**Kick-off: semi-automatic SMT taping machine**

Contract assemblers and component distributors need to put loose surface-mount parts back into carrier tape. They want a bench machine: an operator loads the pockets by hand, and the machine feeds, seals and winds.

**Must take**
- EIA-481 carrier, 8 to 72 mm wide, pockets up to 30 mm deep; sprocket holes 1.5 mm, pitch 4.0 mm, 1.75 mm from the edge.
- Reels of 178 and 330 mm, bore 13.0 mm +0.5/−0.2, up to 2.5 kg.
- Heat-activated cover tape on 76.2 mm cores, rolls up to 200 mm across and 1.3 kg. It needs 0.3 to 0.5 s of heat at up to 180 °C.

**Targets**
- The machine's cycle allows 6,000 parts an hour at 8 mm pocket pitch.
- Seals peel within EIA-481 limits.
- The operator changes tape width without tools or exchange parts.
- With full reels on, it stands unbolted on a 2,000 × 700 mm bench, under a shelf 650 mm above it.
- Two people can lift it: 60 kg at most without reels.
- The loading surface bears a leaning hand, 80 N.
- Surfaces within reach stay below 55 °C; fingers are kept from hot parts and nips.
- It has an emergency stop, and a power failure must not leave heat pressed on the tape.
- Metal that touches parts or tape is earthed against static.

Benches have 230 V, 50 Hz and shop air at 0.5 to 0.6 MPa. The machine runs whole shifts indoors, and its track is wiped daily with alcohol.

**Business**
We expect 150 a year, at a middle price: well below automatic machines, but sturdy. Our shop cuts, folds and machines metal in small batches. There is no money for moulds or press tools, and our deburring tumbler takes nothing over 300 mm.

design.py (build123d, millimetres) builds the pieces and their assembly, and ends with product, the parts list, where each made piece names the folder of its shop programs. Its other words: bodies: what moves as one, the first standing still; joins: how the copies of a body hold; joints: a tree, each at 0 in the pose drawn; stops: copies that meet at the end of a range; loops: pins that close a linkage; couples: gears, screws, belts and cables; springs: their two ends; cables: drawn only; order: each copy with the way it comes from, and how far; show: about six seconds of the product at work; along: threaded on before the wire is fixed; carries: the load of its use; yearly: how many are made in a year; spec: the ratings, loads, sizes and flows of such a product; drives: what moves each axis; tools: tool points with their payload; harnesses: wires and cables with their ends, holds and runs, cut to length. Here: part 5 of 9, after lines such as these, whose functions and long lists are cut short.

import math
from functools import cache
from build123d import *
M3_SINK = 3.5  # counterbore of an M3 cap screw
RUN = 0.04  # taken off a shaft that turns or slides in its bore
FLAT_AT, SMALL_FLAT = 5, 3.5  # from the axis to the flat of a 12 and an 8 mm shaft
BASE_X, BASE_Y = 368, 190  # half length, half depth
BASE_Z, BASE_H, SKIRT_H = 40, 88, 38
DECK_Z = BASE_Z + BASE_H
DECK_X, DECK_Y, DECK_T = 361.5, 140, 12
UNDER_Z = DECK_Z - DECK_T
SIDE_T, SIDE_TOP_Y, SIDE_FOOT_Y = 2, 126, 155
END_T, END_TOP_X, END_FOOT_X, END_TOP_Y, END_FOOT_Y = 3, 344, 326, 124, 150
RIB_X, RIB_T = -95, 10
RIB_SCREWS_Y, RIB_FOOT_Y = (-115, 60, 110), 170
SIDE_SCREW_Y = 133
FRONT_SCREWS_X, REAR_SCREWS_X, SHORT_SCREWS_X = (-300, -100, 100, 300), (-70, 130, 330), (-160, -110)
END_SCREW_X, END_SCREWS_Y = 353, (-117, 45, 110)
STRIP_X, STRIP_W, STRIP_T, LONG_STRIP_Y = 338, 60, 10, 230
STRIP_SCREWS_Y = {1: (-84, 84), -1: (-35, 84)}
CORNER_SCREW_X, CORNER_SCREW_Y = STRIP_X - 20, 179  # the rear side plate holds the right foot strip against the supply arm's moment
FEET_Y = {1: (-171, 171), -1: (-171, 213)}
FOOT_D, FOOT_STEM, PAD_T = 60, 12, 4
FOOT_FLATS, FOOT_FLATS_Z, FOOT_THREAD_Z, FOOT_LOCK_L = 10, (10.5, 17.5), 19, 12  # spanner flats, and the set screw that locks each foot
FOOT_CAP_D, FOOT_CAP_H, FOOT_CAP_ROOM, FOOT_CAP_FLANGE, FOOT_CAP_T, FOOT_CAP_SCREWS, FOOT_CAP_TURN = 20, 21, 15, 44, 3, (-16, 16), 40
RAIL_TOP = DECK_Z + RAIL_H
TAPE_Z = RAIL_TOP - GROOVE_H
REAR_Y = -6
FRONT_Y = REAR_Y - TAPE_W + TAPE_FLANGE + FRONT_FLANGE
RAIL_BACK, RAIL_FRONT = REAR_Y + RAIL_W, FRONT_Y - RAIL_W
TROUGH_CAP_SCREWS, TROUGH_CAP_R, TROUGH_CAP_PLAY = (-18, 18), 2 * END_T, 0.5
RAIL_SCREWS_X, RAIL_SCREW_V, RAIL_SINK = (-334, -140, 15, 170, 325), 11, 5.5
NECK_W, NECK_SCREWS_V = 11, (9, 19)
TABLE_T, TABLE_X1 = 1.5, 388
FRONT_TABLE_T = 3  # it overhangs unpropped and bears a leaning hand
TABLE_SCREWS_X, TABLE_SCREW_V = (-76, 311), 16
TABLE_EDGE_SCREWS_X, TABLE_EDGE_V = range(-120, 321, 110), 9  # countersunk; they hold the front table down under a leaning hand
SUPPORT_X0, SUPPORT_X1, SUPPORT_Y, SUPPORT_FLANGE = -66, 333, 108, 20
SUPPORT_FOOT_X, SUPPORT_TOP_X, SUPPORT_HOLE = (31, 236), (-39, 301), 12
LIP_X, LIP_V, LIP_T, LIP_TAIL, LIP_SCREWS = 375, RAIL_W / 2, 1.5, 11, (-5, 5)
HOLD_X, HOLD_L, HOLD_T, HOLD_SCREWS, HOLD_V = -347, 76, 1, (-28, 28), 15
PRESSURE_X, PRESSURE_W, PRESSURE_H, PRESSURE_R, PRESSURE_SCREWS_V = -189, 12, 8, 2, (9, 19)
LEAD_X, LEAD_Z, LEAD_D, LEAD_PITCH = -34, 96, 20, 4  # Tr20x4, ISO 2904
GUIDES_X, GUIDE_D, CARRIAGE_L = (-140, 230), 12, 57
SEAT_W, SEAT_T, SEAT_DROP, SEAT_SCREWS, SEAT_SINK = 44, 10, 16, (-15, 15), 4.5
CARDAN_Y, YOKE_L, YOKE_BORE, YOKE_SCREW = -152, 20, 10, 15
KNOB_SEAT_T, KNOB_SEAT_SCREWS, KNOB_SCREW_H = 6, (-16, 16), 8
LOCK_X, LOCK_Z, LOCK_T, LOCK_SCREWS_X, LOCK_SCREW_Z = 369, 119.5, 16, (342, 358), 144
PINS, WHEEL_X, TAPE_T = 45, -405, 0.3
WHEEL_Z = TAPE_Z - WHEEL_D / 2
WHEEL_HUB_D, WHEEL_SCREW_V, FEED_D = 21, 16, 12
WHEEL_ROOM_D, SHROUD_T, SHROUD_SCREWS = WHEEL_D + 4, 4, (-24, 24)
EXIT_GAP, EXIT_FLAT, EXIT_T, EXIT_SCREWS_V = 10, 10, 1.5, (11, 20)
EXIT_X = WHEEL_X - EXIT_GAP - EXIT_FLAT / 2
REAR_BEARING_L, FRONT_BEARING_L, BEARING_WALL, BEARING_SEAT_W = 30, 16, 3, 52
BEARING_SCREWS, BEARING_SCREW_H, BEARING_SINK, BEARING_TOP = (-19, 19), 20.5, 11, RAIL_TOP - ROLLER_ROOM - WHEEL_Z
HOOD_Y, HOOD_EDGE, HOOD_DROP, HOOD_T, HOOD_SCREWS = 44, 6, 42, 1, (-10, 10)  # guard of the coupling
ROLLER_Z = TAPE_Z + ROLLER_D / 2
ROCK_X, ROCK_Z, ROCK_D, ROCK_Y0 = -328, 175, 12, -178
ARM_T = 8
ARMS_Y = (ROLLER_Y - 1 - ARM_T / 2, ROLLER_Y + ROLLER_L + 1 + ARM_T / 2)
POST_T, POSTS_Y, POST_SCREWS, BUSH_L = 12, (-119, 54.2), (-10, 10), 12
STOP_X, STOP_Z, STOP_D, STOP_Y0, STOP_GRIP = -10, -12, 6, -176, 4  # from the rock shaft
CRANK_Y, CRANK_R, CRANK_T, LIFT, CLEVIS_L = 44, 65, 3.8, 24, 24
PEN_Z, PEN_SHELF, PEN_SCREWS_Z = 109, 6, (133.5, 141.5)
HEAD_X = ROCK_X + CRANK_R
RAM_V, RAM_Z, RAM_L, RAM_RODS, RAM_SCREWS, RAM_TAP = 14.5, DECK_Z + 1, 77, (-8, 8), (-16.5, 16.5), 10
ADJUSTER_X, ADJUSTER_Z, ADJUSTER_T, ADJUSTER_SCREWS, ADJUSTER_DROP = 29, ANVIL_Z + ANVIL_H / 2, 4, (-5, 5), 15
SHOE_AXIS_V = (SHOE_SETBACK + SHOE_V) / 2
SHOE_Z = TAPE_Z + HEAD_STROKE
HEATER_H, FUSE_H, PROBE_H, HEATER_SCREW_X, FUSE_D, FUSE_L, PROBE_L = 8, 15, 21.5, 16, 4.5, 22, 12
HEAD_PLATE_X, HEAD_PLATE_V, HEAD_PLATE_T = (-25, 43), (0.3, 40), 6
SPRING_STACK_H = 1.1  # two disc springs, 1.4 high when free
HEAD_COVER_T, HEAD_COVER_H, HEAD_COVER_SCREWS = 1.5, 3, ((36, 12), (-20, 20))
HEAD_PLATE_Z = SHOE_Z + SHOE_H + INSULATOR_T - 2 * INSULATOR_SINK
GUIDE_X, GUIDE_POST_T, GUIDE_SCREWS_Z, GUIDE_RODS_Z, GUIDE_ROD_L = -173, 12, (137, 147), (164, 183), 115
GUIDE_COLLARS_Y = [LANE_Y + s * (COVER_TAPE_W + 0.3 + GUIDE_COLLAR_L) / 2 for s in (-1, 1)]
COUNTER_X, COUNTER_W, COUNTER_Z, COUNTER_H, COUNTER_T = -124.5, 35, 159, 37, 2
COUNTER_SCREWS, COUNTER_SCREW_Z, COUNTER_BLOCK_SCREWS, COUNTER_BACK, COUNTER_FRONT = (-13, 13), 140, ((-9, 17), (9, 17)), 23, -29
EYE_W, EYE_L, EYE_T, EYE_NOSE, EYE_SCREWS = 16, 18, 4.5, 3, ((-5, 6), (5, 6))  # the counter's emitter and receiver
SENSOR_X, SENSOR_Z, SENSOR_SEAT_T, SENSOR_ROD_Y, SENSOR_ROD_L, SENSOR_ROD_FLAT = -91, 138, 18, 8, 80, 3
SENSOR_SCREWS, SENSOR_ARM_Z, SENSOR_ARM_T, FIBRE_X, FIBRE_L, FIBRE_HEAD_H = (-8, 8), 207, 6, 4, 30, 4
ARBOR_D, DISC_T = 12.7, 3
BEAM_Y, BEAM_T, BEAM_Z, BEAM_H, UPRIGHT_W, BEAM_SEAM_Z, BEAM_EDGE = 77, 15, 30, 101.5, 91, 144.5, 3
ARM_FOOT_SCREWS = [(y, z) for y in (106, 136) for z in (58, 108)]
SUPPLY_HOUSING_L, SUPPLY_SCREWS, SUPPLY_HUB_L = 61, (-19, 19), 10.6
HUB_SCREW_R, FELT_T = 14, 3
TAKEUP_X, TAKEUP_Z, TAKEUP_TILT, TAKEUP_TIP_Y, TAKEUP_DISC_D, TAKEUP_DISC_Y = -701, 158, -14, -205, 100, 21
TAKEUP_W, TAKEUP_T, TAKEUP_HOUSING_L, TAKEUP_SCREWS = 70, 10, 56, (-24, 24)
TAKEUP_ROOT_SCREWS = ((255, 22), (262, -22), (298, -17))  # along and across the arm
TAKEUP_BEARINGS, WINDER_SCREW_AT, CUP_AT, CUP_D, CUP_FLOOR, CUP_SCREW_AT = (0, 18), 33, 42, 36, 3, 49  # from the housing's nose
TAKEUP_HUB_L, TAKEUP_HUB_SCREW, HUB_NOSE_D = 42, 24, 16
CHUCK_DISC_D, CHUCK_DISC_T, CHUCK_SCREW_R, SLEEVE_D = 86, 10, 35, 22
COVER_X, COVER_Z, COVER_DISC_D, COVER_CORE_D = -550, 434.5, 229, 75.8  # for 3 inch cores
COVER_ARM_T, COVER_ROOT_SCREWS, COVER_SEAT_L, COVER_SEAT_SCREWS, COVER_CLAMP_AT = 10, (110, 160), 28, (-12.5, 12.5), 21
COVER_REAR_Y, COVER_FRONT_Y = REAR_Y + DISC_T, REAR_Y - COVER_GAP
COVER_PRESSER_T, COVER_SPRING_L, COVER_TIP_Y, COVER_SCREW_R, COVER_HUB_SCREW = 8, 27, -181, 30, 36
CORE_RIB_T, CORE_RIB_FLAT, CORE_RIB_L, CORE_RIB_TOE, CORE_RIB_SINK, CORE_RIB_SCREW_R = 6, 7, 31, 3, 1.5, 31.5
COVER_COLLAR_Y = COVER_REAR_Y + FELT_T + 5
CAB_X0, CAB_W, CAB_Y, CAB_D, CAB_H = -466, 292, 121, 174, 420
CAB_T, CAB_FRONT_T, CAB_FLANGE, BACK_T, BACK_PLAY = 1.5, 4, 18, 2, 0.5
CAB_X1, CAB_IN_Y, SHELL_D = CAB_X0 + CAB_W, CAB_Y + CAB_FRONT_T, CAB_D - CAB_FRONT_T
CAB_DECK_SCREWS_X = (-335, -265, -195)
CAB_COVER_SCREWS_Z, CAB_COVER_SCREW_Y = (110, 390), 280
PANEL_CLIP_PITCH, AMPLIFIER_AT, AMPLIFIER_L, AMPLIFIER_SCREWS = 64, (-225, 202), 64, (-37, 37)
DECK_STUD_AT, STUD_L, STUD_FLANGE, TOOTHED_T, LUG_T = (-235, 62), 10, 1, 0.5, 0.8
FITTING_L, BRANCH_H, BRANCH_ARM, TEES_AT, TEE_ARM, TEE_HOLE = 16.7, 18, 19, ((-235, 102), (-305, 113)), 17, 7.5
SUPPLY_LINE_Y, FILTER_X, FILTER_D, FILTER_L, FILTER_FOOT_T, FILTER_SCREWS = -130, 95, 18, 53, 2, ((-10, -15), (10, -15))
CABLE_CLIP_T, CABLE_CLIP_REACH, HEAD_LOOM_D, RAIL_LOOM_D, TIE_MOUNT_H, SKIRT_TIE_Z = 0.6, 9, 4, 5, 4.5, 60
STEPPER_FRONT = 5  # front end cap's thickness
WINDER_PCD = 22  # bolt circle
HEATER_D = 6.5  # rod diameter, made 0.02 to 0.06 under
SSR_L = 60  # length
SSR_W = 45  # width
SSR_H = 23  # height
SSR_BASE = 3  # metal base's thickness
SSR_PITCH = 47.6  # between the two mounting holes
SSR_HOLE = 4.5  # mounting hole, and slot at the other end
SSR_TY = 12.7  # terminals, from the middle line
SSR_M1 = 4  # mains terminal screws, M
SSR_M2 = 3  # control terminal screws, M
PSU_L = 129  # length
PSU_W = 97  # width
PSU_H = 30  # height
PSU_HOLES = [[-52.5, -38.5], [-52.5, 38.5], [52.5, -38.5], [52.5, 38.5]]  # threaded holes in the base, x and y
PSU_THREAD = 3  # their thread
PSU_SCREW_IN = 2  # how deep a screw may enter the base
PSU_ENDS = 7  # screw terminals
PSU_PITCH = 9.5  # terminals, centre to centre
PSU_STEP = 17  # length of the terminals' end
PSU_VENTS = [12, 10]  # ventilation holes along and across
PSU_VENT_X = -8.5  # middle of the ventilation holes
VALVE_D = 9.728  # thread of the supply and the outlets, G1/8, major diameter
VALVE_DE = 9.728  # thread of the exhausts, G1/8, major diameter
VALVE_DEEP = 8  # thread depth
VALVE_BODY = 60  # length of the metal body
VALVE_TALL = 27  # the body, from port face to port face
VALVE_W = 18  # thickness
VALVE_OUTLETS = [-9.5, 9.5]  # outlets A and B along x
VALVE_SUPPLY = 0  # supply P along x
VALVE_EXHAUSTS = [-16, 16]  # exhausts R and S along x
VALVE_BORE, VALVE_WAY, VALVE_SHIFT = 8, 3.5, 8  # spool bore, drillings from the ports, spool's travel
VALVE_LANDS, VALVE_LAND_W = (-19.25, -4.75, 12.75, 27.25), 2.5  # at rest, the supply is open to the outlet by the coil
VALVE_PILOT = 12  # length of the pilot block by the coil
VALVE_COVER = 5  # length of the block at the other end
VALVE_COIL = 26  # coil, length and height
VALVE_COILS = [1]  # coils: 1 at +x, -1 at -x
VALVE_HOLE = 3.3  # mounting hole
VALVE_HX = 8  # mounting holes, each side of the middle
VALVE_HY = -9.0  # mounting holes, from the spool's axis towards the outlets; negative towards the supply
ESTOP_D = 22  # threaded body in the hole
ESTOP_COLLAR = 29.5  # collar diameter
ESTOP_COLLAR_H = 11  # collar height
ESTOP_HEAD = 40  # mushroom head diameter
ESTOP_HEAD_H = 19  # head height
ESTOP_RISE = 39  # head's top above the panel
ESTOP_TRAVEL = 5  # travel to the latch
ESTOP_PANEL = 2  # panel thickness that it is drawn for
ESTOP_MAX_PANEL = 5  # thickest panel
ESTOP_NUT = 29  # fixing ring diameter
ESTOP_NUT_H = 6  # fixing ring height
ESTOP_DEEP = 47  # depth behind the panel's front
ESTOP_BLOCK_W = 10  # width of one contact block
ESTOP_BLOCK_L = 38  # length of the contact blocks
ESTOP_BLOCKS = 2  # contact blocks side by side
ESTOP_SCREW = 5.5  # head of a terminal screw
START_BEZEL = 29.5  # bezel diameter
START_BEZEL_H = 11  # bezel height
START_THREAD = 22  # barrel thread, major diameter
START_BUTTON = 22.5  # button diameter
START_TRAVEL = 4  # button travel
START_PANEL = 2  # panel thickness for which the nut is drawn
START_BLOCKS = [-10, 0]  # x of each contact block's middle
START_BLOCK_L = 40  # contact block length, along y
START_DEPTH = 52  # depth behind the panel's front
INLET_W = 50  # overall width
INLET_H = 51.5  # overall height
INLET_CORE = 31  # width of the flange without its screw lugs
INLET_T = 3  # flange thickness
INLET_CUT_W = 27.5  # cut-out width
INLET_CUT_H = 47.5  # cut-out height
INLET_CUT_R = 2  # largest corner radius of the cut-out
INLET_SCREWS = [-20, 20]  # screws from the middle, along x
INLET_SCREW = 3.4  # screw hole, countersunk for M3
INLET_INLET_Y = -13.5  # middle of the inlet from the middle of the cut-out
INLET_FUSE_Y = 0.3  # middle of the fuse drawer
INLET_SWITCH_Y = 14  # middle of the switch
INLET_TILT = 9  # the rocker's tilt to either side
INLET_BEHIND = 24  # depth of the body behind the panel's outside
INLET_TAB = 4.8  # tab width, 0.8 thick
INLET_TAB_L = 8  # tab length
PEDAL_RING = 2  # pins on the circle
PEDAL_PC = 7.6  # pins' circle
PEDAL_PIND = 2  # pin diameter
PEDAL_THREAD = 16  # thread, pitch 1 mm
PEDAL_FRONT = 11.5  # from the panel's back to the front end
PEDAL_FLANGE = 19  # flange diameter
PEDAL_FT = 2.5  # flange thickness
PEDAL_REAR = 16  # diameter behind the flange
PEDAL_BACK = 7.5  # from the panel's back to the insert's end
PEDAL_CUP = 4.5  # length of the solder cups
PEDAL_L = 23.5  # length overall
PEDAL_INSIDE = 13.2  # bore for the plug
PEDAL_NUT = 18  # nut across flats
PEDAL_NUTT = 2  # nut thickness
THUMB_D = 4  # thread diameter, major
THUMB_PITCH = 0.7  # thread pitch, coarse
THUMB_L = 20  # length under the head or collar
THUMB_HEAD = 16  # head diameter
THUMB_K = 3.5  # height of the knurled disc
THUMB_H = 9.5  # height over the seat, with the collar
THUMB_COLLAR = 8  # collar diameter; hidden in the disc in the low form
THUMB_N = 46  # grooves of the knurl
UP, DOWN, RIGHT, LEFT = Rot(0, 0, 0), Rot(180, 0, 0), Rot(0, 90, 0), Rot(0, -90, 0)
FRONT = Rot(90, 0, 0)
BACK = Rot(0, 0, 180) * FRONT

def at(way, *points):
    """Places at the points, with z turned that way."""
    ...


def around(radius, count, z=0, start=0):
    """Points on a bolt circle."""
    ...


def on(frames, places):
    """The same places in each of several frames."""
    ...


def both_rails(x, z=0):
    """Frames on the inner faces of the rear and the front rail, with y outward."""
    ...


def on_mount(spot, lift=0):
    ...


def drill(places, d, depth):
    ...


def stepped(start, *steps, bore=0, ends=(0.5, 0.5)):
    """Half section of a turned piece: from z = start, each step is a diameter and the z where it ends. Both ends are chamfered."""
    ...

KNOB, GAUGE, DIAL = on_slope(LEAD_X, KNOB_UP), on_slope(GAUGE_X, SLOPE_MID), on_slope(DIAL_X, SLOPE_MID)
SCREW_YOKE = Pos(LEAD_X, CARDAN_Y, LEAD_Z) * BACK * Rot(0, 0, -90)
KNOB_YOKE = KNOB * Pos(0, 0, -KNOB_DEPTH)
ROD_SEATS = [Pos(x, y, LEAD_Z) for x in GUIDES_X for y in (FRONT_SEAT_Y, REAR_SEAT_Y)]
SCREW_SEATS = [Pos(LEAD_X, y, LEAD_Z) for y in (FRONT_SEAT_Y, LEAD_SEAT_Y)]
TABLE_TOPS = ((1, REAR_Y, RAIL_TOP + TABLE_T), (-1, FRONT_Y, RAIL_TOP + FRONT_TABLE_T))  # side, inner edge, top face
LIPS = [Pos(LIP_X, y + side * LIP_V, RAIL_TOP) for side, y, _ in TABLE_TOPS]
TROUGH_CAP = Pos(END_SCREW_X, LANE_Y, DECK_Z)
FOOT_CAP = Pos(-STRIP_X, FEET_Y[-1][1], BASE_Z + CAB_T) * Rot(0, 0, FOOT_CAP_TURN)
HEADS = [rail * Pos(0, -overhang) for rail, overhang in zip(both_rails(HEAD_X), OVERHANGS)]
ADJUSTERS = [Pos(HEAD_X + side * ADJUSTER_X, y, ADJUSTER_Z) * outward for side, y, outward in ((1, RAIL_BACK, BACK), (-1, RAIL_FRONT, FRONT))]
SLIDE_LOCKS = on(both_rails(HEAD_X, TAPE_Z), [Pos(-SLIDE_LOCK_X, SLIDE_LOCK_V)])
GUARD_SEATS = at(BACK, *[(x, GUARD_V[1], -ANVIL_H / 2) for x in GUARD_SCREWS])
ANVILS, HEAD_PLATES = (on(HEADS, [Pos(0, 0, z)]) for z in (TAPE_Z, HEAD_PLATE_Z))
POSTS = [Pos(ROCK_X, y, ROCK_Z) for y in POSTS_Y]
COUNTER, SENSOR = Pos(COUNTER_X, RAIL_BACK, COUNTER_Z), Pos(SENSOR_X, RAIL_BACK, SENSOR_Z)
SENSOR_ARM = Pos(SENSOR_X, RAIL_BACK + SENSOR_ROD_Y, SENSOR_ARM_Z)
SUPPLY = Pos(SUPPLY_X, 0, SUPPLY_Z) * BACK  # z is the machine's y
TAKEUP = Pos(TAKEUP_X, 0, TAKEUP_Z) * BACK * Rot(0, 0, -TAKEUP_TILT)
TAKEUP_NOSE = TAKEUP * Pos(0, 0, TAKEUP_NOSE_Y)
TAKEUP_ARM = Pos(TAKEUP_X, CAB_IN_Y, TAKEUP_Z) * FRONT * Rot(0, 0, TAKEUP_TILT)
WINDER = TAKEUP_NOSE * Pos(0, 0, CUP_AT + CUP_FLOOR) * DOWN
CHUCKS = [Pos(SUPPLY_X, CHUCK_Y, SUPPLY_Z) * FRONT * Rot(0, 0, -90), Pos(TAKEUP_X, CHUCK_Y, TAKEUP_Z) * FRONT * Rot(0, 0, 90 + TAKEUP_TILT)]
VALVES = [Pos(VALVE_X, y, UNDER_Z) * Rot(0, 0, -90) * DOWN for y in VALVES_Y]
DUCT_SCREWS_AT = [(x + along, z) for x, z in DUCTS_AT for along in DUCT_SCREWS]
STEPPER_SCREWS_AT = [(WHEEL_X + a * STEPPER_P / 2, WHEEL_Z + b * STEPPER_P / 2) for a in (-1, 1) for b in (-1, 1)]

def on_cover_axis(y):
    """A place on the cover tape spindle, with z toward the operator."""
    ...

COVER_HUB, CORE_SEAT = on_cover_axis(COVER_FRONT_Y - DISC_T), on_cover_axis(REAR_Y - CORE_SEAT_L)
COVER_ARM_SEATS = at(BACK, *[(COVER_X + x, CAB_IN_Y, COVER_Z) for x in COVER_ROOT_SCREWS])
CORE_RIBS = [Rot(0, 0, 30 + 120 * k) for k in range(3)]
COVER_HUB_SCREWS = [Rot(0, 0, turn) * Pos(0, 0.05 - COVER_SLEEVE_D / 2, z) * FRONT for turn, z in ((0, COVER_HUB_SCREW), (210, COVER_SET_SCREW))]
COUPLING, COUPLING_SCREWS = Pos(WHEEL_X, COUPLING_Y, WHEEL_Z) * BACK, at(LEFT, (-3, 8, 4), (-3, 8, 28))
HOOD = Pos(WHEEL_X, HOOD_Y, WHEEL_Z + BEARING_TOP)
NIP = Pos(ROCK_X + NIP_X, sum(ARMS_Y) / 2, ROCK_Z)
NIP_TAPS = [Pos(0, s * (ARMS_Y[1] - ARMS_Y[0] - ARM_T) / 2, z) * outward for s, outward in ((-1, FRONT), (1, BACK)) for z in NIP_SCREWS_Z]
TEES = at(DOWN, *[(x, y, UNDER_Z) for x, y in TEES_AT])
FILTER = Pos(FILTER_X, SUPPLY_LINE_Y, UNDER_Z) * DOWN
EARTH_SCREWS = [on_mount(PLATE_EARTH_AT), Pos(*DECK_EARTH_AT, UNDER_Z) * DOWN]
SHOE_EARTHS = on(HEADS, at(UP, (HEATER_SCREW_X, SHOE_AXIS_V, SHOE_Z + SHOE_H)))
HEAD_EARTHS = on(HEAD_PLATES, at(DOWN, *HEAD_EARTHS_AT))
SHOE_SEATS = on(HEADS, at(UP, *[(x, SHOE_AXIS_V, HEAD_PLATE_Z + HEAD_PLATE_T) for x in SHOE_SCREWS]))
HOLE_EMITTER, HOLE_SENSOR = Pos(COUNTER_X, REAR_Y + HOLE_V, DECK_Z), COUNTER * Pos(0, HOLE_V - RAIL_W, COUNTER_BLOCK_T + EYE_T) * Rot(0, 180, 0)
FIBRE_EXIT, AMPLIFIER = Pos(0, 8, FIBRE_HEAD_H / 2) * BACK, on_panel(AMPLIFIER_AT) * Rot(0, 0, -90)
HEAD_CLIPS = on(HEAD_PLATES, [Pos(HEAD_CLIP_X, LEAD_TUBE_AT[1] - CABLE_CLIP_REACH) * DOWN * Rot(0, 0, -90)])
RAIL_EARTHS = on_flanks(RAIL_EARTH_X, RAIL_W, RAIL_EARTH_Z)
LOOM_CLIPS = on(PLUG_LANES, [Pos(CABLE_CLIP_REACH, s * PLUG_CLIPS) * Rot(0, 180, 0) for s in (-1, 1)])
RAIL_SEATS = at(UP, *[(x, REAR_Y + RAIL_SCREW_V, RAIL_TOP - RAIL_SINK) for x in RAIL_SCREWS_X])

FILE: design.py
def make_ssr_base():
    with BuildPart() as base:
        with Locations((0, 0, SSR_BASE / 2)):
            Box(SSR_L, SSR_W, SSR_BASE)
        fillet(base.edges().filter_by(Axis.Z), 2)
        with Locations((-SSR_PITCH / 2, 0, SSR_BASE), (SSR_PITCH / 2, 0, SSR_BASE)):
            Hole(SSR_HOLE / 2)
        with Locations((SSR_PITCH / 2 + 10, 0, SSR_BASE / 2)):
            Box(20, SSR_HOLE, SSR_BASE, mode=Mode.SUBTRACT)
    return base.part


def make_ssr_body():
    tall = SSR_H - SSR_BASE
    seat = SSR_BASE + 0.55 * tall  # the terminals' level
    with BuildPart() as body:
        with Locations((0, 0, SSR_BASE + tall / 2)):
            Box(SSR_L - 1, SSR_W - 1, tall)
        fillet(body.edges().filter_by(Axis.Z), 2)
        fillet(body.faces().sort_by(Axis.Z)[-1].edges(), 0.8)
        for end in (-1, 1):
            with Locations((end * SSR_PITCH / 2, 0, SSR_BASE + tall / 2)):  # room for the mounting screw's head
                Cylinder(SSR_HOLE + 0.5, tall, mode=Mode.SUBTRACT)
            with Locations((end * (SSR_PITCH / 2 + 10), 0, SSR_BASE + tall / 2)):
                Box(20, 2 * SSR_HOLE + 1, tall, mode=Mode.SUBTRACT)
            with Locations(*[(end * (SSR_PITCH / 2 + 3), side * SSR_TY, seat + 10) for side in (-1, 1)]):
                Box(17, 11, 20, mode=Mode.SUBTRACT)
        with Locations((8, 0, SSR_H)):
            Cylinder(1.5, 2, mode=Mode.SUBTRACT)
    return body.part


def make_ssr_terminals():
    seat = SSR_BASE + 0.55 * (SSR_H - SSR_BASE)
    with BuildPart() as terminals:
        for end, size in ((-1, SSR_M1), (1, SSR_M2)):
            for side in (-1, 1):
                with Locations((end * (SSR_PITCH / 2 + 0.5), side * SSR_TY, seat + 0.5)):
                    Box(10, 9, 1)
                with Locations((end * (SSR_PITCH / 2 + 0.5), side * SSR_TY, seat + 1 + 0.35 * size)):
                    Cylinder(size, 0.7 * size)
                with Locations((end * (SSR_PITCH / 2 + 0.5), side * SSR_TY, seat + 1 + 0.7 * size)):
                    Box(0.3 * size, 1.3 * size, 0.6 * size, mode=Mode.SUBTRACT)
                    Box(1.3 * size, 0.3 * size, 0.6 * size, mode=Mode.SUBTRACT)
    return terminals.part


def make_ssr_lamp():
    with BuildPart() as lamp:
        with Locations((8, 0, SSR_H - 0.5)):
            Cylinder(1.5, 1)
    return lamp.part


def make_psu_supply():
    edge = PSU_L / 2 - PSU_STEP  # the cover ends here, the terminals begin
    side = -PSU_W / 2 + 3 + PSU_ENDS * PSU_PITCH / 2  # middle of the terminals
    low = Align.CENTER, Align.CENTER, Align.MIN
    with BuildPart() as supply:
        with Locations((-PSU_STEP / 2, 0, 0)):
            Box(PSU_L - PSU_STEP, PSU_W, PSU_H, align=low)
        Box(PSU_L, PSU_W, 1.5, align=low)
        with Locations((edge + PSU_STEP / 2 - 1, side, 0)):
            Box(PSU_STEP - 2, PSU_ENDS * PSU_PITCH + 1.5, PSU_H - 13, align=low)
        with Locations(*[(edge + PSU_STEP / 2 - 1, side + (k - PSU_ENDS / 2) * PSU_PITCH, 0) for k in range(PSU_ENDS + 1)]):
            Box(PSU_STEP - 2, 1.5, PSU_H - 5, align=low)
        with Locations(*[(edge + PSU_STEP / 2, side + (k + 0.5 - PSU_ENDS / 2) * PSU_PITCH, PSU_H - 13) for k in range(PSU_ENDS)]):
            Cylinder(PSU_PITCH * 0.35, 2.5, align=low)  # terminal screws
        with Locations(*[(edge + PSU_STEP / 2, side + (k + 0.5 - PSU_ENDS / 2) * PSU_PITCH, PSU_H - 10.5) for k in range(PSU_ENDS)]):
            Box(PSU_PITCH * 0.6, 1, 1.6, mode=Mode.SUBTRACT)
        with Locations(Location((edge, PSU_W / 2 - 5, PSU_H / 2), (0, 90, 0))):
            Cylinder(2.5, 4, align=low)  # trims the output voltage
        with Locations((PSU_VENT_X, 0, PSU_H)):
            with GridLocations(8, 8, *PSU_VENTS):
                Cylinder(2.5, 2, mode=Mode.SUBTRACT)
        with Locations(*[(x, y, 0) for x, y in PSU_HOLES]):
            Cylinder(PSU_THREAD / 2, PSU_SCREW_IN, align=low, mode=Mode.SUBTRACT)
    return supply.part


def make_psu_terminal_cover():
    edge = PSU_L / 2 - PSU_STEP
    with BuildPart() as cover:
        with Locations((edge + 0.3, -PSU_W / 2 + 3 + PSU_ENDS * PSU_PITCH / 2, PSU_H - 0.5)):
            Box(PSU_STEP - 0.3, PSU_ENDS * PSU_PITCH + 1.5, 1.2, align=(Align.MIN, Align.CENTER, Align.MAX))
        with Locations((PSU_L / 2, -PSU_W / 2 + 3 + PSU_ENDS * PSU_PITCH / 2, PSU_H - 0.5)):
            Box(1.2, PSU_ENDS * PSU_PITCH + 1.5, 7, align=(Align.MAX, Align.CENTER, Align.MAX))
    return cover.part


def make_valve_body():
    with BuildPart() as body:
        with Locations((0, 0, VALVE_W / 2)):
            Box(VALVE_BODY, VALVE_TALL, VALVE_W)
        fillet(body.edges().filter_by(Axis.X), 1)
        with Locations((-VALVE_HX, VALVE_HY), (VALVE_HX, VALVE_HY)):
            Cylinder(VALVE_HOLE / 2, 3 * VALVE_W, mode=Mode.SUBTRACT)
        with Locations(*[Location((x, VALVE_TALL / 2, VALVE_W / 2), (90, 0, 0)) for x in VALVE_OUTLETS], Location((VALVE_SUPPLY, -VALVE_TALL / 2, VALVE_W / 2), (90, 0, 0))):
            Cylinder(VALVE_D / 2, 2 * VALVE_DEEP, mode=Mode.SUBTRACT)
        with Locations(*[Location((x, -VALVE_TALL / 2, VALVE_W / 2), (90, 0, 0)) for x in VALVE_EXHAUSTS]):
            Cylinder(VALVE_DE / 2, 2 * VALVE_DEEP, mode=Mode.SUBTRACT)
        drill(at(RIGHT, (VALVE_BODY / 2, 0, VALVE_W / 2)), VALVE_BORE, VALVE_BODY)
        drill(at(FRONT, *[(x, 0, VALVE_W / 2) for x in VALVE_OUTLETS]) + at(BACK, *[(x, 0, VALVE_W / 2) for x in (VALVE_SUPPLY, *VALVE_EXHAUSTS)]), VALVE_WAY, VALVE_TALL / 2)
    return body.part


def make_valve_spool():
    steps = [step for x in VALVE_LANDS for step in ((VALVE_BORE / 2, x - VALVE_LAND_W / 2), (VALVE_BORE - RUN, x + VALVE_LAND_W / 2))]
    with BuildPart() as spool:
        revolve(stepped(steps[0][1], *steps[1:], ends=(0.2, 0.2)), Axis.Z)
    return spool.part


def make_valve_ends():
    with BuildPart() as ends:
        for side, long in ((1, VALVE_PILOT), (-1, VALVE_COVER)):
            with Locations((side * (VALVE_BODY + long) / 2, 0, VALVE_W / 2)):
                Box(long, VALVE_TALL - 1, VALVE_W - 0.6)
        fillet(ends.edges().filter_by(Axis.X), 1)
        for side in VALVE_COILS:  # the button that switches the valve by hand
            with Locations(Location((side * (VALVE_BODY + VALVE_PILOT) / 2, VALVE_TALL / 2 - 0.5, VALVE_W / 2), (90, 0, 0))):
                Cylinder(3.2, 4, mode=Mode.SUBTRACT)
                Cylinder(2.5, 4)
    return ends.part


def make_valve_coil():
    with BuildPart() as coil:
        for side in VALVE_COILS:
            x, top = side * (VALVE_BODY / 2 + VALVE_PILOT), VALVE_TALL / 2 - 1
            with Locations((x + side * (VALVE_COIL / 2 + 0.1), top - VALVE_COIL / 2, VALVE_W / 2)):
                Box(VALVE_COIL - 0.2, VALVE_COIL, VALVE_W - 0.4)
            with Locations((x + side * (VALVE_COIL / 2 + 0.5), top + 13, VALVE_W / 2)):
                Box(VALVE_COIL - 1, 26, VALVE_W - 2)  # the plug
            with Locations(Location((x + side * (VALVE_COIL + 2), top + 15, VALVE_W / 2), (0, 90, 0))):
                Cylinder(0.36 * VALVE_W, 12)  # its cable gland
                Cylinder(3.5, 13, mode=Mode.SUBTRACT)
            with Locations(Location((x + side * (VALVE_COIL + 1.5), top - VALVE_COIL / 2, VALVE_W / 2), (0, 90, 0))):
                Cylinder(0.34 * VALVE_W, 5)  # the nut that holds the coil
            with Locations((x + side * VALVE_COIL / 2, top + 26, VALVE_W / 2)):
                with Locations(Rotation(90, 0, 0)):
                    Cylinder(2.5, 3, mode=Mode.SUBTRACT)  # the plug's screw, sunk
        chamfer(coil.edges().filter_by(Axis.Y), 0.8)
    return coil.part


def make_estop_body():
    with BuildPart() as body:
        Cylinder(ESTOP_COLLAR / 2, ESTOP_COLLAR_H, align=(Align.CENTER, Align.CENTER, Align.MIN))
        fillet(body.edges().group_by(Axis.Z)[-1], 1.2)
        Cylinder(ESTOP_D / 2, ESTOP_MAX_PANEL + ESTOP_NUT_H + 2, rotation=(180, 0, 0), align=(Align.CENTER, Align.CENTER, Align.MIN))
        with Locations((0, 0, ESTOP_COLLAR_H)):
            Cylinder(0.41 * ESTOP_D + 0.15, 2 * ESTOP_TRAVEL + 2, mode=Mode.SUBTRACT)  # the head's stem slides here
    return body.part


def make_estop_head():
    with BuildPart() as head:
        with Locations((0, 0, ESTOP_RISE - ESTOP_HEAD_H / 2)):
            Cylinder(ESTOP_HEAD / 2, ESTOP_HEAD_H)
        fillet(head.edges().group_by(Axis.Z)[-1], 0.5 * ESTOP_HEAD_H)
        fillet(head.edges().group_by(Axis.Z)[0], 1.5)
        with Locations((0, 0, ESTOP_COLLAR_H - 0.8)):
            Cylinder(0.41 * ESTOP_D, ESTOP_RISE - ESTOP_COLLAR_H - 2, align=(Align.CENTER, Align.CENTER, Align.MIN))
        with BuildSketch(Plane.XY.offset(ESTOP_RISE)):  # arrows that show the way to turn
            for a in (0, 120, 240):
                SlotArc(CenterArc((0, 0), 0.19 * ESTOP_HEAD, a, 60), 0.035 * ESTOP_HEAD)
            with PolarLocations(0.19 * ESTOP_HEAD, 3):
                RegularPolygon(0.07 * ESTOP_HEAD, 3, rotation=30)
        extrude(amount=-0.7, mode=Mode.SUBTRACT)
    return head.part


def make_estop_nut():
    with BuildPart() as nut:
        with Locations((0, 0, -ESTOP_PANEL - ESTOP_NUT_H / 2)):
            Cylinder(ESTOP_NUT / 2, ESTOP_NUT_H)
            with PolarLocations(ESTOP_NUT / 2, 12):
                Cylinder(0.05 * ESTOP_NUT, ESTOP_NUT_H, mode=Mode.SUBTRACT)
            Cylinder(ESTOP_D / 2, ESTOP_NUT_H, mode=Mode.SUBTRACT)
    return nut.part


def make_estop_contacts():
    top = -ESTOP_MAX_PANEL - ESTOP_NUT_H - 2
    with BuildPart() as contacts:
        with Locations((0, 0, top - 3)):
            Box(ESTOP_COLLAR, ESTOP_COLLAR, 6)  # coupling on the body's end
        fillet(contacts.edges().filter_by(Axis.Z), 2)
        with Locations((0, 0, (top - 6 - ESTOP_DEEP) / 2)):
            with GridLocations(ESTOP_BLOCK_W, 0, ESTOP_BLOCKS, 1):
                Box(ESTOP_BLOCK_W - 0.3, ESTOP_BLOCK_L, ESTOP_DEEP + top - 6)
        with GridLocations(ESTOP_BLOCK_W, ESTOP_BLOCK_L, ESTOP_BLOCKS, 2):
            with Locations((0, 0, 8 - ESTOP_DEEP)):
                Box(4.5, 12, 4.5, mode=Mode.SUBTRACT)  # the wire goes in at the block's end
        with GridLocations(ESTOP_BLOCK_W, ESTOP_BLOCK_L - 10, ESTOP_BLOCKS, 2):
            with Locations((0, 0, -ESTOP_DEEP)):
                Cylinder(ESTOP_SCREW / 2 + 0.5, 6, mode=Mode.SUBTRACT)
            with Locations((0, 0, 2.2 - ESTOP_DEEP)):
                Cylinder(ESTOP_SCREW / 2, 2.4)  # terminal screw, sunk
            with Locations((0, 0, 1 - ESTOP_DEEP)):
                Box(ESTOP_SCREW, 1, 1.6, mode=Mode.SUBTRACT)
    return contacts.part


def make_start_barrel():
    with BuildPart() as barrel:
        with Locations((0, 0, START_BEZEL_H / 2)):
            Cylinder(START_BEZEL / 2, START_BEZEL_H)
        chamfer(barrel.edges().sort_by(Axis.Z)[-1], 2.2)
        with Locations((0, 0, -9)):
            Cylinder(START_THREAD / 2, 18)
        with Locations((0, 0, 1)):
            Cylinder(START_BUTTON / 2 + 0.15, 20, align=(Align.CENTER, Align.CENTER, Align.MIN), mode=Mode.SUBTRACT)
        with Locations((0, START_THREAD / 2, -0.8)):
            Box(3, 2.4, 1.6)  # key for the notch in the panel
    return barrel.part


def make_start_button():
    with BuildPart() as button:
        with Locations((0, 0, 1.2 + START_TRAVEL)):
            Cylinder(START_BUTTON / 2, START_BEZEL_H - 1.2 - START_TRAVEL, align=(Align.CENTER, Align.CENTER, Align.MIN))
        fillet(button.edges().sort_by(Axis.Z)[-1], 0.8)
    return button.part


def make_start_nut():
    with BuildPart() as nut:
        with BuildSketch(Plane.XY.offset(-START_PANEL)):
            Circle(14)
            with PolarLocations(14, 12):
                Circle(1, mode=Mode.SUBTRACT)  # grips for the ring spanner
            Circle(START_THREAD / 2 + 0.05, mode=Mode.SUBTRACT)
        extrude(amount=-5)
    return nut.part


def make_start_blocks():
    with BuildPart() as blocks:
        with BuildSketch(Plane.XY.offset(-14)):
            RectangleRounded(30, START_BLOCK_L, 2)  # collar that clips on the barrel
        extrude(amount=-10)
        with Locations((0, 0, -14)):
            Cylinder(START_THREAD / 2 + 0.05, 8, mode=Mode.SUBTRACT)
        with Locations(*[(x, 0, -12 - START_DEPTH / 2) for x in START_BLOCKS]):
            Box(9.6, START_BLOCK_L - 2, START_DEPTH - 24)
        with Locations(*[(x, s * (START_BLOCK_L / 2 - 6), -START_DEPTH) for x in START_BLOCKS for s in (-1, 1)]):
            Cylinder(3.3, 8, mode=Mode.SUBTRACT)  # terminal screws
        with Locations(*[(x, s * (START_BLOCK_L / 2 - 6), -START_DEPTH + 3) for x in START_BLOCKS for s in (-1, 1)]):
            Cylinder(2.8, 2.4)
            Box(6, 0.8, 1.2, align=(Align.CENTER, Align.CENTER, Align.MAX), mode=Mode.SUBTRACT)
    return blocks.part


def make_inlet_inlet():
    floor = INLET_T - 16.5  # the pins stand on it
    with BuildPart() as inlet:
        with BuildSketch():
            RectangleRounded(INLET_CORE, INLET_H, 2)
            for x in INLET_SCREWS:
                with Locations((x, 0)):
                    Circle(INLET_W / 2 - abs(x))
            make_hull()
        extrude(amount=INLET_T)
        with BuildSketch():
            RectangleRounded(INLET_CUT_W - 0.4, INLET_CUT_H - 0.4, INLET_CUT_R + 0.3)
        extrude(amount=-INLET_BEHIND)
        with BuildSketch(Plane.XY.offset(INLET_T)):
            with Locations((0, INLET_INLET_Y)):
                Polygon((-12.3, -8.3), (12.3, -8.3), (12.3, 3.3), (7.3, 8.3), (-7.3, 8.3), (-12.3, 3.3), align=None)
        extrude(amount=-16.5, mode=Mode.SUBTRACT)
        with Locations((-7, INLET_INLET_Y - 2, floor - 0.5), (7, INLET_INLET_Y - 2, floor - 0.5), (0, INLET_INLET_Y + 2, floor - 0.5)):
            Box(2, 4, 15.5, align=(Align.CENTER, Align.CENTER, Align.MIN))
        with Locations((-7, INLET_INLET_Y - 2, -INLET_BEHIND), (7, INLET_INLET_Y - 2, -INLET_BEHIND), (0, INLET_INLET_Y + 2, -INLET_BEHIND), *[(x, INLET_SWITCH_Y + y, -INLET_BEHIND) for x in (-4, 4) for y in (-3.5, 3.5)]):
            Box(0.8, INLET_TAB, 2 * INLET_TAB_L)
        with Locations((0, INLET_SWITCH_Y, INLET_T)):
            Box(19.2, 13, 18, mode=Mode.SUBTRACT)  # the rocker's well
        for x in INLET_SCREWS:
            with Locations((x, 0, INLET_T)):
                CounterSinkHole(INLET_SCREW / 2, 3.2)
        with BuildSketch(Plane.XY.offset(INLET_T)):
            with Locations((0, INLET_FUSE_Y)):
                Rectangle(24, 8)
                Rectangle(23, 7, mode=Mode.SUBTRACT)
            with Locations((0, INLET_FUSE_Y - 3)):
                Rectangle(7, 2)  # notch to pull the drawer out
        extrude(amount=-1.5, mode=Mode.SUBTRACT)
    return inlet.part


def make_inlet_rocker():
    with BuildPart() as rocker:
        with BuildSketch(Plane.XZ):
            Polygon((-8.8, 3.2), (0, 1.8), (8.8, 3.2), (8.2, -3), (-8.2, -3), align=None)
        extrude(amount=6.3, both=True)
    return rocker.part.moved(Location((0, INLET_SWITCH_Y, INLET_T - 1), (0, -INLET_TILT, 0)))


def make_pedal_shell():
    with BuildPart() as shell:
        with BuildSketch(Plane.XY.offset(-PEDAL_BACK)):
            Circle(PEDAL_REAR / 2)
        extrude(amount=PEDAL_BACK)
        with BuildSketch(Plane.XY.offset(-PEDAL_FT)):
            Circle(PEDAL_FLANGE / 2)
        extrude(amount=PEDAL_FT)
        with BuildSketch():
            Circle(PEDAL_THREAD / 2)
        extrude(amount=PEDAL_FRONT)
        chamfer(shell.faces().sort_by(Axis.Z)[-1].edges(), 0.4)
        Cylinder(PEDAL_INSIDE / 2, 3 * PEDAL_L, mode=Mode.SUBTRACT)
        with Locations((0, PEDAL_INSIDE / 2, 0)):  # the slot for the plug's key
            Box(2.2, 1.2, PEDAL_FRONT + 1, align=(Align.CENTER, Align.CENTER, Align.MIN), mode=Mode.SUBTRACT)
    return shell.part


def make_pedal_insert():
    with BuildPart() as insert:
        with Locations((0, 0, -PEDAL_BACK)):
            Cylinder(PEDAL_INSIDE / 2 - 0.03, PEDAL_BACK + 1, align=(Align.CENTER, Align.CENTER, Align.MIN))
        with PolarLocations(PEDAL_PC / 2, PEDAL_RING, start_angle=90 + 180 / PEDAL_RING):
            Cylinder(PEDAL_PIND / 2 + 0.03, 3 * PEDAL_L, mode=Mode.SUBTRACT)
    return insert.part


def make_pedal_pins():
    with BuildPart() as pins:
        with BuildSketch(Plane.XY.offset(-PEDAL_BACK - PEDAL_CUP)) as ends:
            with PolarLocations(PEDAL_PC / 2, PEDAL_RING, start_angle=90 + 180 / PEDAL_RING):
                Circle(PEDAL_PIND / 2)
        extrude(amount=PEDAL_L - 2)
        chamfer(pins.faces().group_by(Axis.Z)[-1].edges(), 0.2 * PEDAL_PIND)
        with BuildSketch(Plane.XY.offset(-PEDAL_BACK - PEDAL_CUP)):  # hollow ends for the solder
            with PolarLocations(PEDAL_PC / 2, PEDAL_RING, start_angle=90 + 180 / PEDAL_RING):
                Circle(0.32 * PEDAL_PIND)
        extrude(amount=PEDAL_CUP - 0.5, mode=Mode.SUBTRACT)
    return pins.part


def make_pedal_nut():
    with BuildPart() as nut:
        with BuildSketch(Plane.XY.offset(2)):
            RegularPolygon(PEDAL_NUT / 2, 6, major_radius=False)
            Circle(PEDAL_THREAD / 2 + 0.04, mode=Mode.SUBTRACT)
        extrude(amount=PEDAL_NUTT)
    return nut.part


def make_thumb_screw():
    top = (Align.CENTER, Align.CENTER, Align.MAX)
    with BuildPart() as screw:
        with Locations((0, 0, THUMB_H)):
            Cylinder(THUMB_HEAD / 2, THUMB_K, align=top)
        chamfer(screw.edges(), THUMB_K * 0.12)
        with Locations((0, 0, THUMB_H - THUMB_K / 2)), PolarLocations(THUMB_HEAD / 2, THUMB_N):
            Box(0.6, 0.6, THUMB_K, rotation=(0, 0, 45), mode=Mode.SUBTRACT)  # straight knurl
        with Locations((0, 0, THUMB_H - THUMB_K / 2)):
            Cylinder(THUMB_COLLAR / 2, THUMB_H - THUMB_K / 2, align=top)
        Cylinder(THUMB_D / 2, THUMB_L, align=top)
        chamfer(screw.faces().sort_by(Axis.Z)[0].edges(), THUMB_PITCH * 0.6)
    return screw.part


# ---------------------------------------------------------------- Screws: standard, thread, length, places

CAP, BUTTON, FLAT, GRUB = "ISO4762", "ISO7380", "ISO10642", "ISO4026"
SCREWS = {
    "Seat screw": (CAP, 4, 16, on(ROD_SEATS + SCREW_SEATS, at(UP, *[(x, 0, DECK_Z - SEAT_SINK - LEAD_Z) for x in SEAT_SCREWS]))),
    "Rod set screw": (GRUB, 4, 10, on(ROD_SEATS, at(DOWN, (0, 0, -SEAT_DROP)))),
    "Rib screw": (CAP, 4, 16, at(UP, *[(RIB_X, y, DECK_Z - SEAT_SINK) for y in RIB_SCREWS_Y])),
    "Rib foot screw": (FLAT, 3, 8, at(DOWN, *[(RIB_X, s * RIB_FOOT_Y, BASE_Z) for s in (-1, 1)])),
    "End plate screw": (FLAT, 4, 12, at(UP, *[(s * END_SCREW_X, y, DECK_Z) for s in (-1, 1) for y in END_SCREWS_Y])),
    "Trough cap screw": (FLAT, 3, 10, on([TROUGH_CAP], at(UP, *[(0, y) for y in TROUGH_CAP_SCREWS]))),
    "Side plate screw": (FLAT, 3, 8, at(UP, *[(x, -SIDE_SCREW_Y, DECK_Z) for x in FRONT_SCREWS_X], *[(x, SIDE_SCREW_Y, DECK_Z) for x in REAR_SCREWS_X + SHORT_SCREWS_X])),
    "Strip screw": (CAP, 5, 12, at(UP, *[(s * STRIP_X, y, BASE_Z + END_T) for s in (-1, 1) for y in STRIP_SCREWS_Y[s]])),
    "Corner screw": (CAP, 5, 12, at(UP, (CORNER_SCREW_X, CORNER_SCREW_Y, BASE_Z + SIDE_T))),
    "Foot cap screw": (CAP, 5, 12, on([FOOT_CAP], at(UP, *[(x, 0, FOOT_CAP_T) for x in FOOT_CAP_SCREWS]))),
    "Foot set screw": (GRUB, 5, FOOT_LOCK_L, at(LEFT, *[(s * STRIP_X - FOOT_STEM / 2 - FOOT_LOCK_L, y, BASE_Z - STRIP_T / 2) for s in (1, -1) for y in FEET_Y[s]])),
    "Valve screw": (CAP, 3, 25, on(VALVES, at(UP, *[(s * VALVE_HX, VALVE_HY, VALVE_W) for s in (-1, 1)]))),
    "Joint set screw": (GRUB, 4, 4, on([SCREW_YOKE, KNOB_YOKE], at(RIGHT, (7.5, 0, YOKE_SCREW)))),
    "Knob seat screw": (BUTTON, 3, 6, on([KNOB], at(DOWN, *[(x, 0, -SIDE_T) for x in KNOB_SEAT_SCREWS]))),
    "Knob set screw": (GRUB, 4, 8, on([KNOB], at(RIGHT, (11.5, 0, KNOB_SEAT_T + 0.2 + KNOB_SCREW_H)))),
    "Rear rail screw": (CAP, 4, 30, on(RAIL_SEATS, [Pos(0, 0, TOOTHED_T)])),
    "Front rail screw": (CAP, 4, 30, at(UP, *[(x, FRONT_Y - v, RAIL_TOP - RAIL_SINK) for x in (*GUIDES_X, LEAD_X) for v in NECK_SCREWS_V])),
    "Table screw": (BUTTON, 4, 10, at(UP, *[(x, y + side * TABLE_SCREW_V, z) for side, y, z in TABLE_TOPS for x in TABLE_SCREWS_X])),
    "Table edge screw": (FLAT, 4, 12, at(UP, *[(x, FRONT_Y - TABLE_EDGE_V, RAIL_TOP + FRONT_TABLE_T) for x in TABLE_EDGE_SCREWS_X])),
    "Support foot screw": (BUTTON, 4, 10, at(UP, *[(x, SUPPORT_Y - SUPPORT_HOLE, DECK_Z + TABLE_T) for x in SUPPORT_FOOT_X])),
    "Support top screw": (BUTTON, 4, 6, at(UP, *[(x, SUPPORT_Y + SUPPORT_HOLE, RAIL_TOP + TABLE_T) for x in SUPPORT_TOP_X])),
    "Lip screw": (CAP, 3, 8, on(LIPS, at(UP, *[(x, 0, LIP_T) for x in LIP_SCREWS]))),
    "Hold-down screw": (BUTTON, 3, 8, on(both_rails(HOLD_X), at(UP, *[(x, HOLD_V, RAIL_TOP + HOLD_T) for x in HOLD_SCREWS]))),

    "Pressure block screw": (CAP, 3, 10, at(UP, *[(PRESSURE_X, REAR_Y + v, RAIL_TOP + PRESSURE_H - M3_SINK) for v in PRESSURE_SCREWS_V])),
    "Lock block screw": (CAP, 4, 20, at(FRONT, *[(x, RAIL_FRONT - LOCK_T + 4, LOCK_SCREW_Z) for x in LOCK_SCREWS_X])),
    "Rear seat screw": (CAP, 4, 30, at(BACK, *[(WHEEL_X + x, RAIL_BACK + REAR_BEARING_L + BEARING_WALL - BEARING_SINK, WHEEL_Z + BEARING_SCREW_H) for x in BEARING_SCREWS])),
    "Front seat screw": (CAP, 4, 16, at(FRONT, *[(WHEEL_X + x, RAIL_FRONT - FRONT_BEARING_L - BEARING_WALL + BEARING_SINK, WHEEL_Z + BEARING_SCREW_H) for x in BEARING_SCREWS])),
    "Wheel set screw": (GRUB, 4, 5, at(DOWN, (WHEEL_X, REAR_Y + WHEEL_SCREW_V, WHEEL_Z - FLAT_AT - 5))),
    "Shroud screw": (BUTTON, 3, 10, at(DOWN, *[(WHEEL_X + x, REAR_Y + WHEEL_SCREW_V, DECK_Z - SHROUD_T) for x in SHROUD_SCREWS])),
    "Exit guide screw": (BUTTON, 3, 6, at(UP, *[(EXIT_X, REAR_Y + v, RAIL_TOP + EXIT_T) for v in EXIT_SCREWS_V])),
    "Coupling screw": (CAP, 3, 10, on([COUPLING], COUPLING_SCREWS)),
    "Coupling guard screw": (BUTTON, 3, 6, on([HOOD], at(UP, *[(x, 0, HOOD_T) for x in HOOD_SCREWS]))),
    "Nip guard screw": (CAP, 3, 20, [NIP * place * Pos(0, 0, ARM_T) for place in NIP_TAPS]),
    "Post screw": (CAP, 4, 20, on(POSTS, at(DOWN, *[(x, 0, UNDER_Z - ROCK_Z) for x in POST_SCREWS]))),
    "Stop rod set screw": (GRUB, 4, 10, on(POSTS, at(RIGHT, (STOP_X + STOP_D / 2 + 10, 0, STOP_Z)))),
    "Stop rod grip screw": (CAP, 3, 8, at(LEFT, (ROCK_X + STOP_X - STOP_D / 2, STOP_Y0 + STOP_GRIP, ROCK_Z + STOP_Z))),
    "Arm set screw": (GRUB, 4, 8, at(UP, *[(ROCK_X, y, ROCK_Z + 13) for y in (*ARMS_Y, CRANK_Y)])),
    "Axle set screw": (GRUB, 4, 5, at(UP, *[(WHEEL_X, y, ROLLER_Z + 9) for y in ARMS_Y])),
    "Bracket screw": (CAP, 4, 16, at(BACK, *[(HEAD_X, RAIL_BACK + 8, z) for z in PEN_SCREWS_Z])),
    "Cylinder screw": (CAP, 3, 30, on(HEADS, at(UP, *[(x, RAM_V, TAPE_Z - M3_SINK) for x in RAM_SCREWS]))),
    "Adjuster plate screw": (CAP, 3, 10, on(ADJUSTERS, at(UP, *[(x, -ADJUSTER_DROP, ADJUSTER_T) for x in ADJUSTER_SCREWS]))),
    "Slide lock screw": (CAP, 4, 16, SLIDE_LOCKS),
    "Shoe screw": (CAP, 3, 20, on(SHOE_SEATS, [Pos(0, 0, SPRING_STACK_H)])),
    "Head plate screw": (CAP, 3, 12, on(HEADS, at(UP, *[(x, RAM_V, HEAD_PLATE_Z + HEAD_PLATE_T) for x in RAM_RODS]))),
    "Guard screw": (BUTTON, 3, 8, on(on(ANVILS, GUARD_SEATS), [Pos(0, 0, TOOTHED_T)])),
    "Head clip screw": (BUTTON, 3, 6, on(HEAD_CLIPS, [Pos(0, 0, 2 * CABLE_CLIP_T)])),
    "Head cover screw": (BUTTON, 3, 8, on(HEAD_PLATES, at(UP, *[(x, v, HEAD_PLATE_T + HEAD_COVER_H) for x, v in HEAD_COVER_SCREWS]))),
    "Head earth screw": (BUTTON, 3, 6, on(HEAD_EARTHS, [Pos(0, 0, TOOTHED_T)])),
    "Loom clip screw": (BUTTON, 3, 6, on(LOOM_CLIPS, [Pos(0, 0, 2 * CABLE_CLIP_T)])),
    "Shoe earth screw": (BUTTON, 3, 6, on(SHOE_EARTHS, [Pos(0, 0, TOOTHED_T)])),
    "Rail earth screw": (BUTTON, 3, 6, on(RAIL_EARTHS, [Pos(0, 0, TOOTHED_T)])),
    "Earth screw": (BUTTON, 4, 6, on(EARTH_SCREWS, [Pos(0, 0, TOOTHED_T)])),
    "Tee screw": (CAP, 3, 20, on(TEES, [Pos(TEE_HOLE, TEE_HOLE, 10)])),
    "Filter screw": (CAP, 3, 8, on([FILTER], at(UP, *[(x, y, FILTER_FOOT_T) for x, y in FILTER_SCREWS]))),
    "Amplifier screw": (BUTTON, 3, 6, on([AMPLIFIER], at(UP, *[(x, 0, 2) for x in AMPLIFIER_SCREWS]))),
    "Duct screw": (BUTTON, 4, 6, [on_mount(spot, 1.5) for spot in DUCT_SCREWS_AT]),
    "Heater set screw": (GRUB, 3, 12, on(HEADS, at(UP, (-HEATER_SCREW_X, SHOE_AXIS_V, SHOE_Z + HEATER_H + HEATER_D / 2 + 12)))),
    "Guide post screw": (CAP, 4, 16, at(BACK, *[(GUIDE_X, RAIL_BACK + GUIDE_POST_T - 4, z) for z in GUIDE_SCREWS_Z])),
    "Guide clamp screw": (CAP, 4, 10, at(RIGHT, *[(GUIDE_X + 14, RAIL_BACK + GUIDE_POST_T / 2, z) for z in GUIDE_RODS_Z])),
    "Collar set screw": (CAP, 3, 10, at(UP, *[(GUIDE_X, y, GUIDE_RODS_Z[1] + 14) for y in GUIDE_COLLARS_Y])),  # long enough to hold their knobs over the cover tape
    "Counter bracket screw": (CAP, 3, 8, at(BACK, *[(COUNTER_X + x, RAIL_BACK + COUNTER_T, COUNTER_SCREW_Z) for x in COUNTER_SCREWS])),
    "Counter block screw": (FLAT, 3, 8, on([COUNTER], at(DOWN, *[(x, y, -COUNTER_T) for x, y in COUNTER_BLOCK_SCREWS]))),
    "Counter box screw": (CAP, 3, 8, on([COUNTER], at(BACK, (0, COUNTER_BACK + COUNTER_T, 3.5)))),
    "Hole sensor screw": (BUTTON, 3, 10, on([HOLE_EMITTER * Pos(0, 0, EYE_T), Pos(HOLE_SENSOR.position)], at(UP, *EYE_SCREWS))),
    "Sensor seat screw": (CAP, 3, 20, on([SENSOR], at(BACK, *[(x, SENSOR_SEAT_T - 4, 5) for x in SENSOR_SCREWS]))),
    "Sensor rod screw": (CAP, 4, 10, on([SENSOR], at(BACK, (0, SENSOR_ROD_Y + 14, 10)))),
    "Sensor arm screw": (CAP, 3, 8, on([SENSOR_ARM], at(BACK, (0, 12, SENSOR_ARM_T / 2)))),
    "Arm foot screw": (CAP, 6, 16, at(LEFT, *[(BASE_X - END_T, y, z) for y, z in ARM_FOOT_SCREWS])),
    "Supply housing screw": (CAP, 4, 20, on([SUPPLY], at(UP, *[(x, 0, BEAM_Y + BEAM_T - 4) for x in SUPPLY_SCREWS]))),
    "Supply disc screw": (FLAT, 3, 8, on([SUPPLY], at(DOWN, *around(HUB_SCREW_R, 3, 0, 30)))),
    "Hub set screw": (GRUB, 4, 10, [SUPPLY * Pos(0, ARBOR_D / 2 + 10, DISC_T + SUPPLY_HUB_L / 2) * BACK, TAKEUP * Pos(0, ARBOR_D / 2 + 10, TAKEUP_DISC_Y + DISC_T + TAKEUP_HUB_SCREW) * BACK]),
    "Take-up arm screw": (CAP, 5, 12, on([TAKEUP_ARM], at(UP, *[(x, y, CAB_FRONT_T) for x, y in TAKEUP_ROOT_SCREWS]))),
    "Take-up housing screw": (CAP, 5, 20, on([TAKEUP_ARM], at(DOWN, *[(0, y, -TAKEUP_T) for y in TAKEUP_SCREWS]))),
    "Winder screw": (BUTTON, 3, 6, on([WINDER], at(UP, *around(WINDER_PCD / 2, 4, CUP_FLOOR, 45)))),
    "Cup set screw": (GRUB, 4, 10, on([TAKEUP_NOSE], at(RIGHT, (CUP_D / 2 + 10, 0, CUP_SCREW_AT)))),
    "Winder set screw": (GRUB, 3, 4, on([TAKEUP_NOSE], at(RIGHT, (6.5, 0, WINDER_SCREW_AT)))),
    "Reel boss screw": (CAP, 3, 25, on([TAKEUP], at(DOWN, *around(HUB_SCREW_R, 3, FELT_T + M3_SINK, 30)))),
    "Chuck plate screw": (FLAT, 3, 8, on(CHUCKS, at(DOWN, *around(CHUCK_SCREW_R, 4, 0, 45)))),
    "Cover arm screw": (CAP, 5, 12, on(COVER_ARM_SEATS, [Pos(0, 0, TOOTHED_T)])),
    "Cover seat screw": (CAP, 5, 16, at(BACK, *[(COVER_X, CAB_Y - 4, COVER_Z + z) for z in COVER_SEAT_SCREWS])),
    "Cover clamp screw": (CAP, 5, 16, at(UP, (COVER_X, CAB_Y - COVER_ARM_T - COVER_CLAMP_AT, COVER_Z + 22))),
    "Cover collar set screw": (GRUB, 4, 10, at(UP, (COVER_X, COVER_COLLAR_Y, COVER_Z + 16))),
    "Cover disc screw": (FLAT, 3, 8, on([on_cover_axis(COVER_FRONT_Y)], at(DOWN, *around(COVER_SCREW_R, 3, 0, 90)))),
    "Core rib screw": (FLAT, 3, 10, on([on_cover_axis(COVER_REAR_Y)], on(CORE_RIBS, at(DOWN, (CORE_RIB_SCREW_R, 0, DISC_T))))),
    "Cover hub screw": (CAP, 4, 12, [COVER_HUB * COVER_HUB_SCREWS[0] * Pos(0, 0, 12)]),
    "Cover hub set screw": (CAP, 4, 12, [COVER_HUB * COVER_HUB_SCREWS[1] * Pos(0, 0, 12)]),
    "Cabinet deck screw": (CAP, 5, 16, at(BACK, *[(x, CAB_IN_Y, DECK_Z - DECK_T / 2) for x in CAB_DECK_SCREWS_X])),
    "Back cover screw": (FLAT, 3, 6, at(RIGHT, *[(CAB_X1, CAB_COVER_SCREW_Y, z) for z in CAB_COVER_SCREWS_Z])),
    "Feed motor screw": (CAP, 4, 10, at(BACK, *[(x, CAB_IN_Y + STEPPER_FRONT, z) for x, z in STEPPER_SCREWS_AT])),
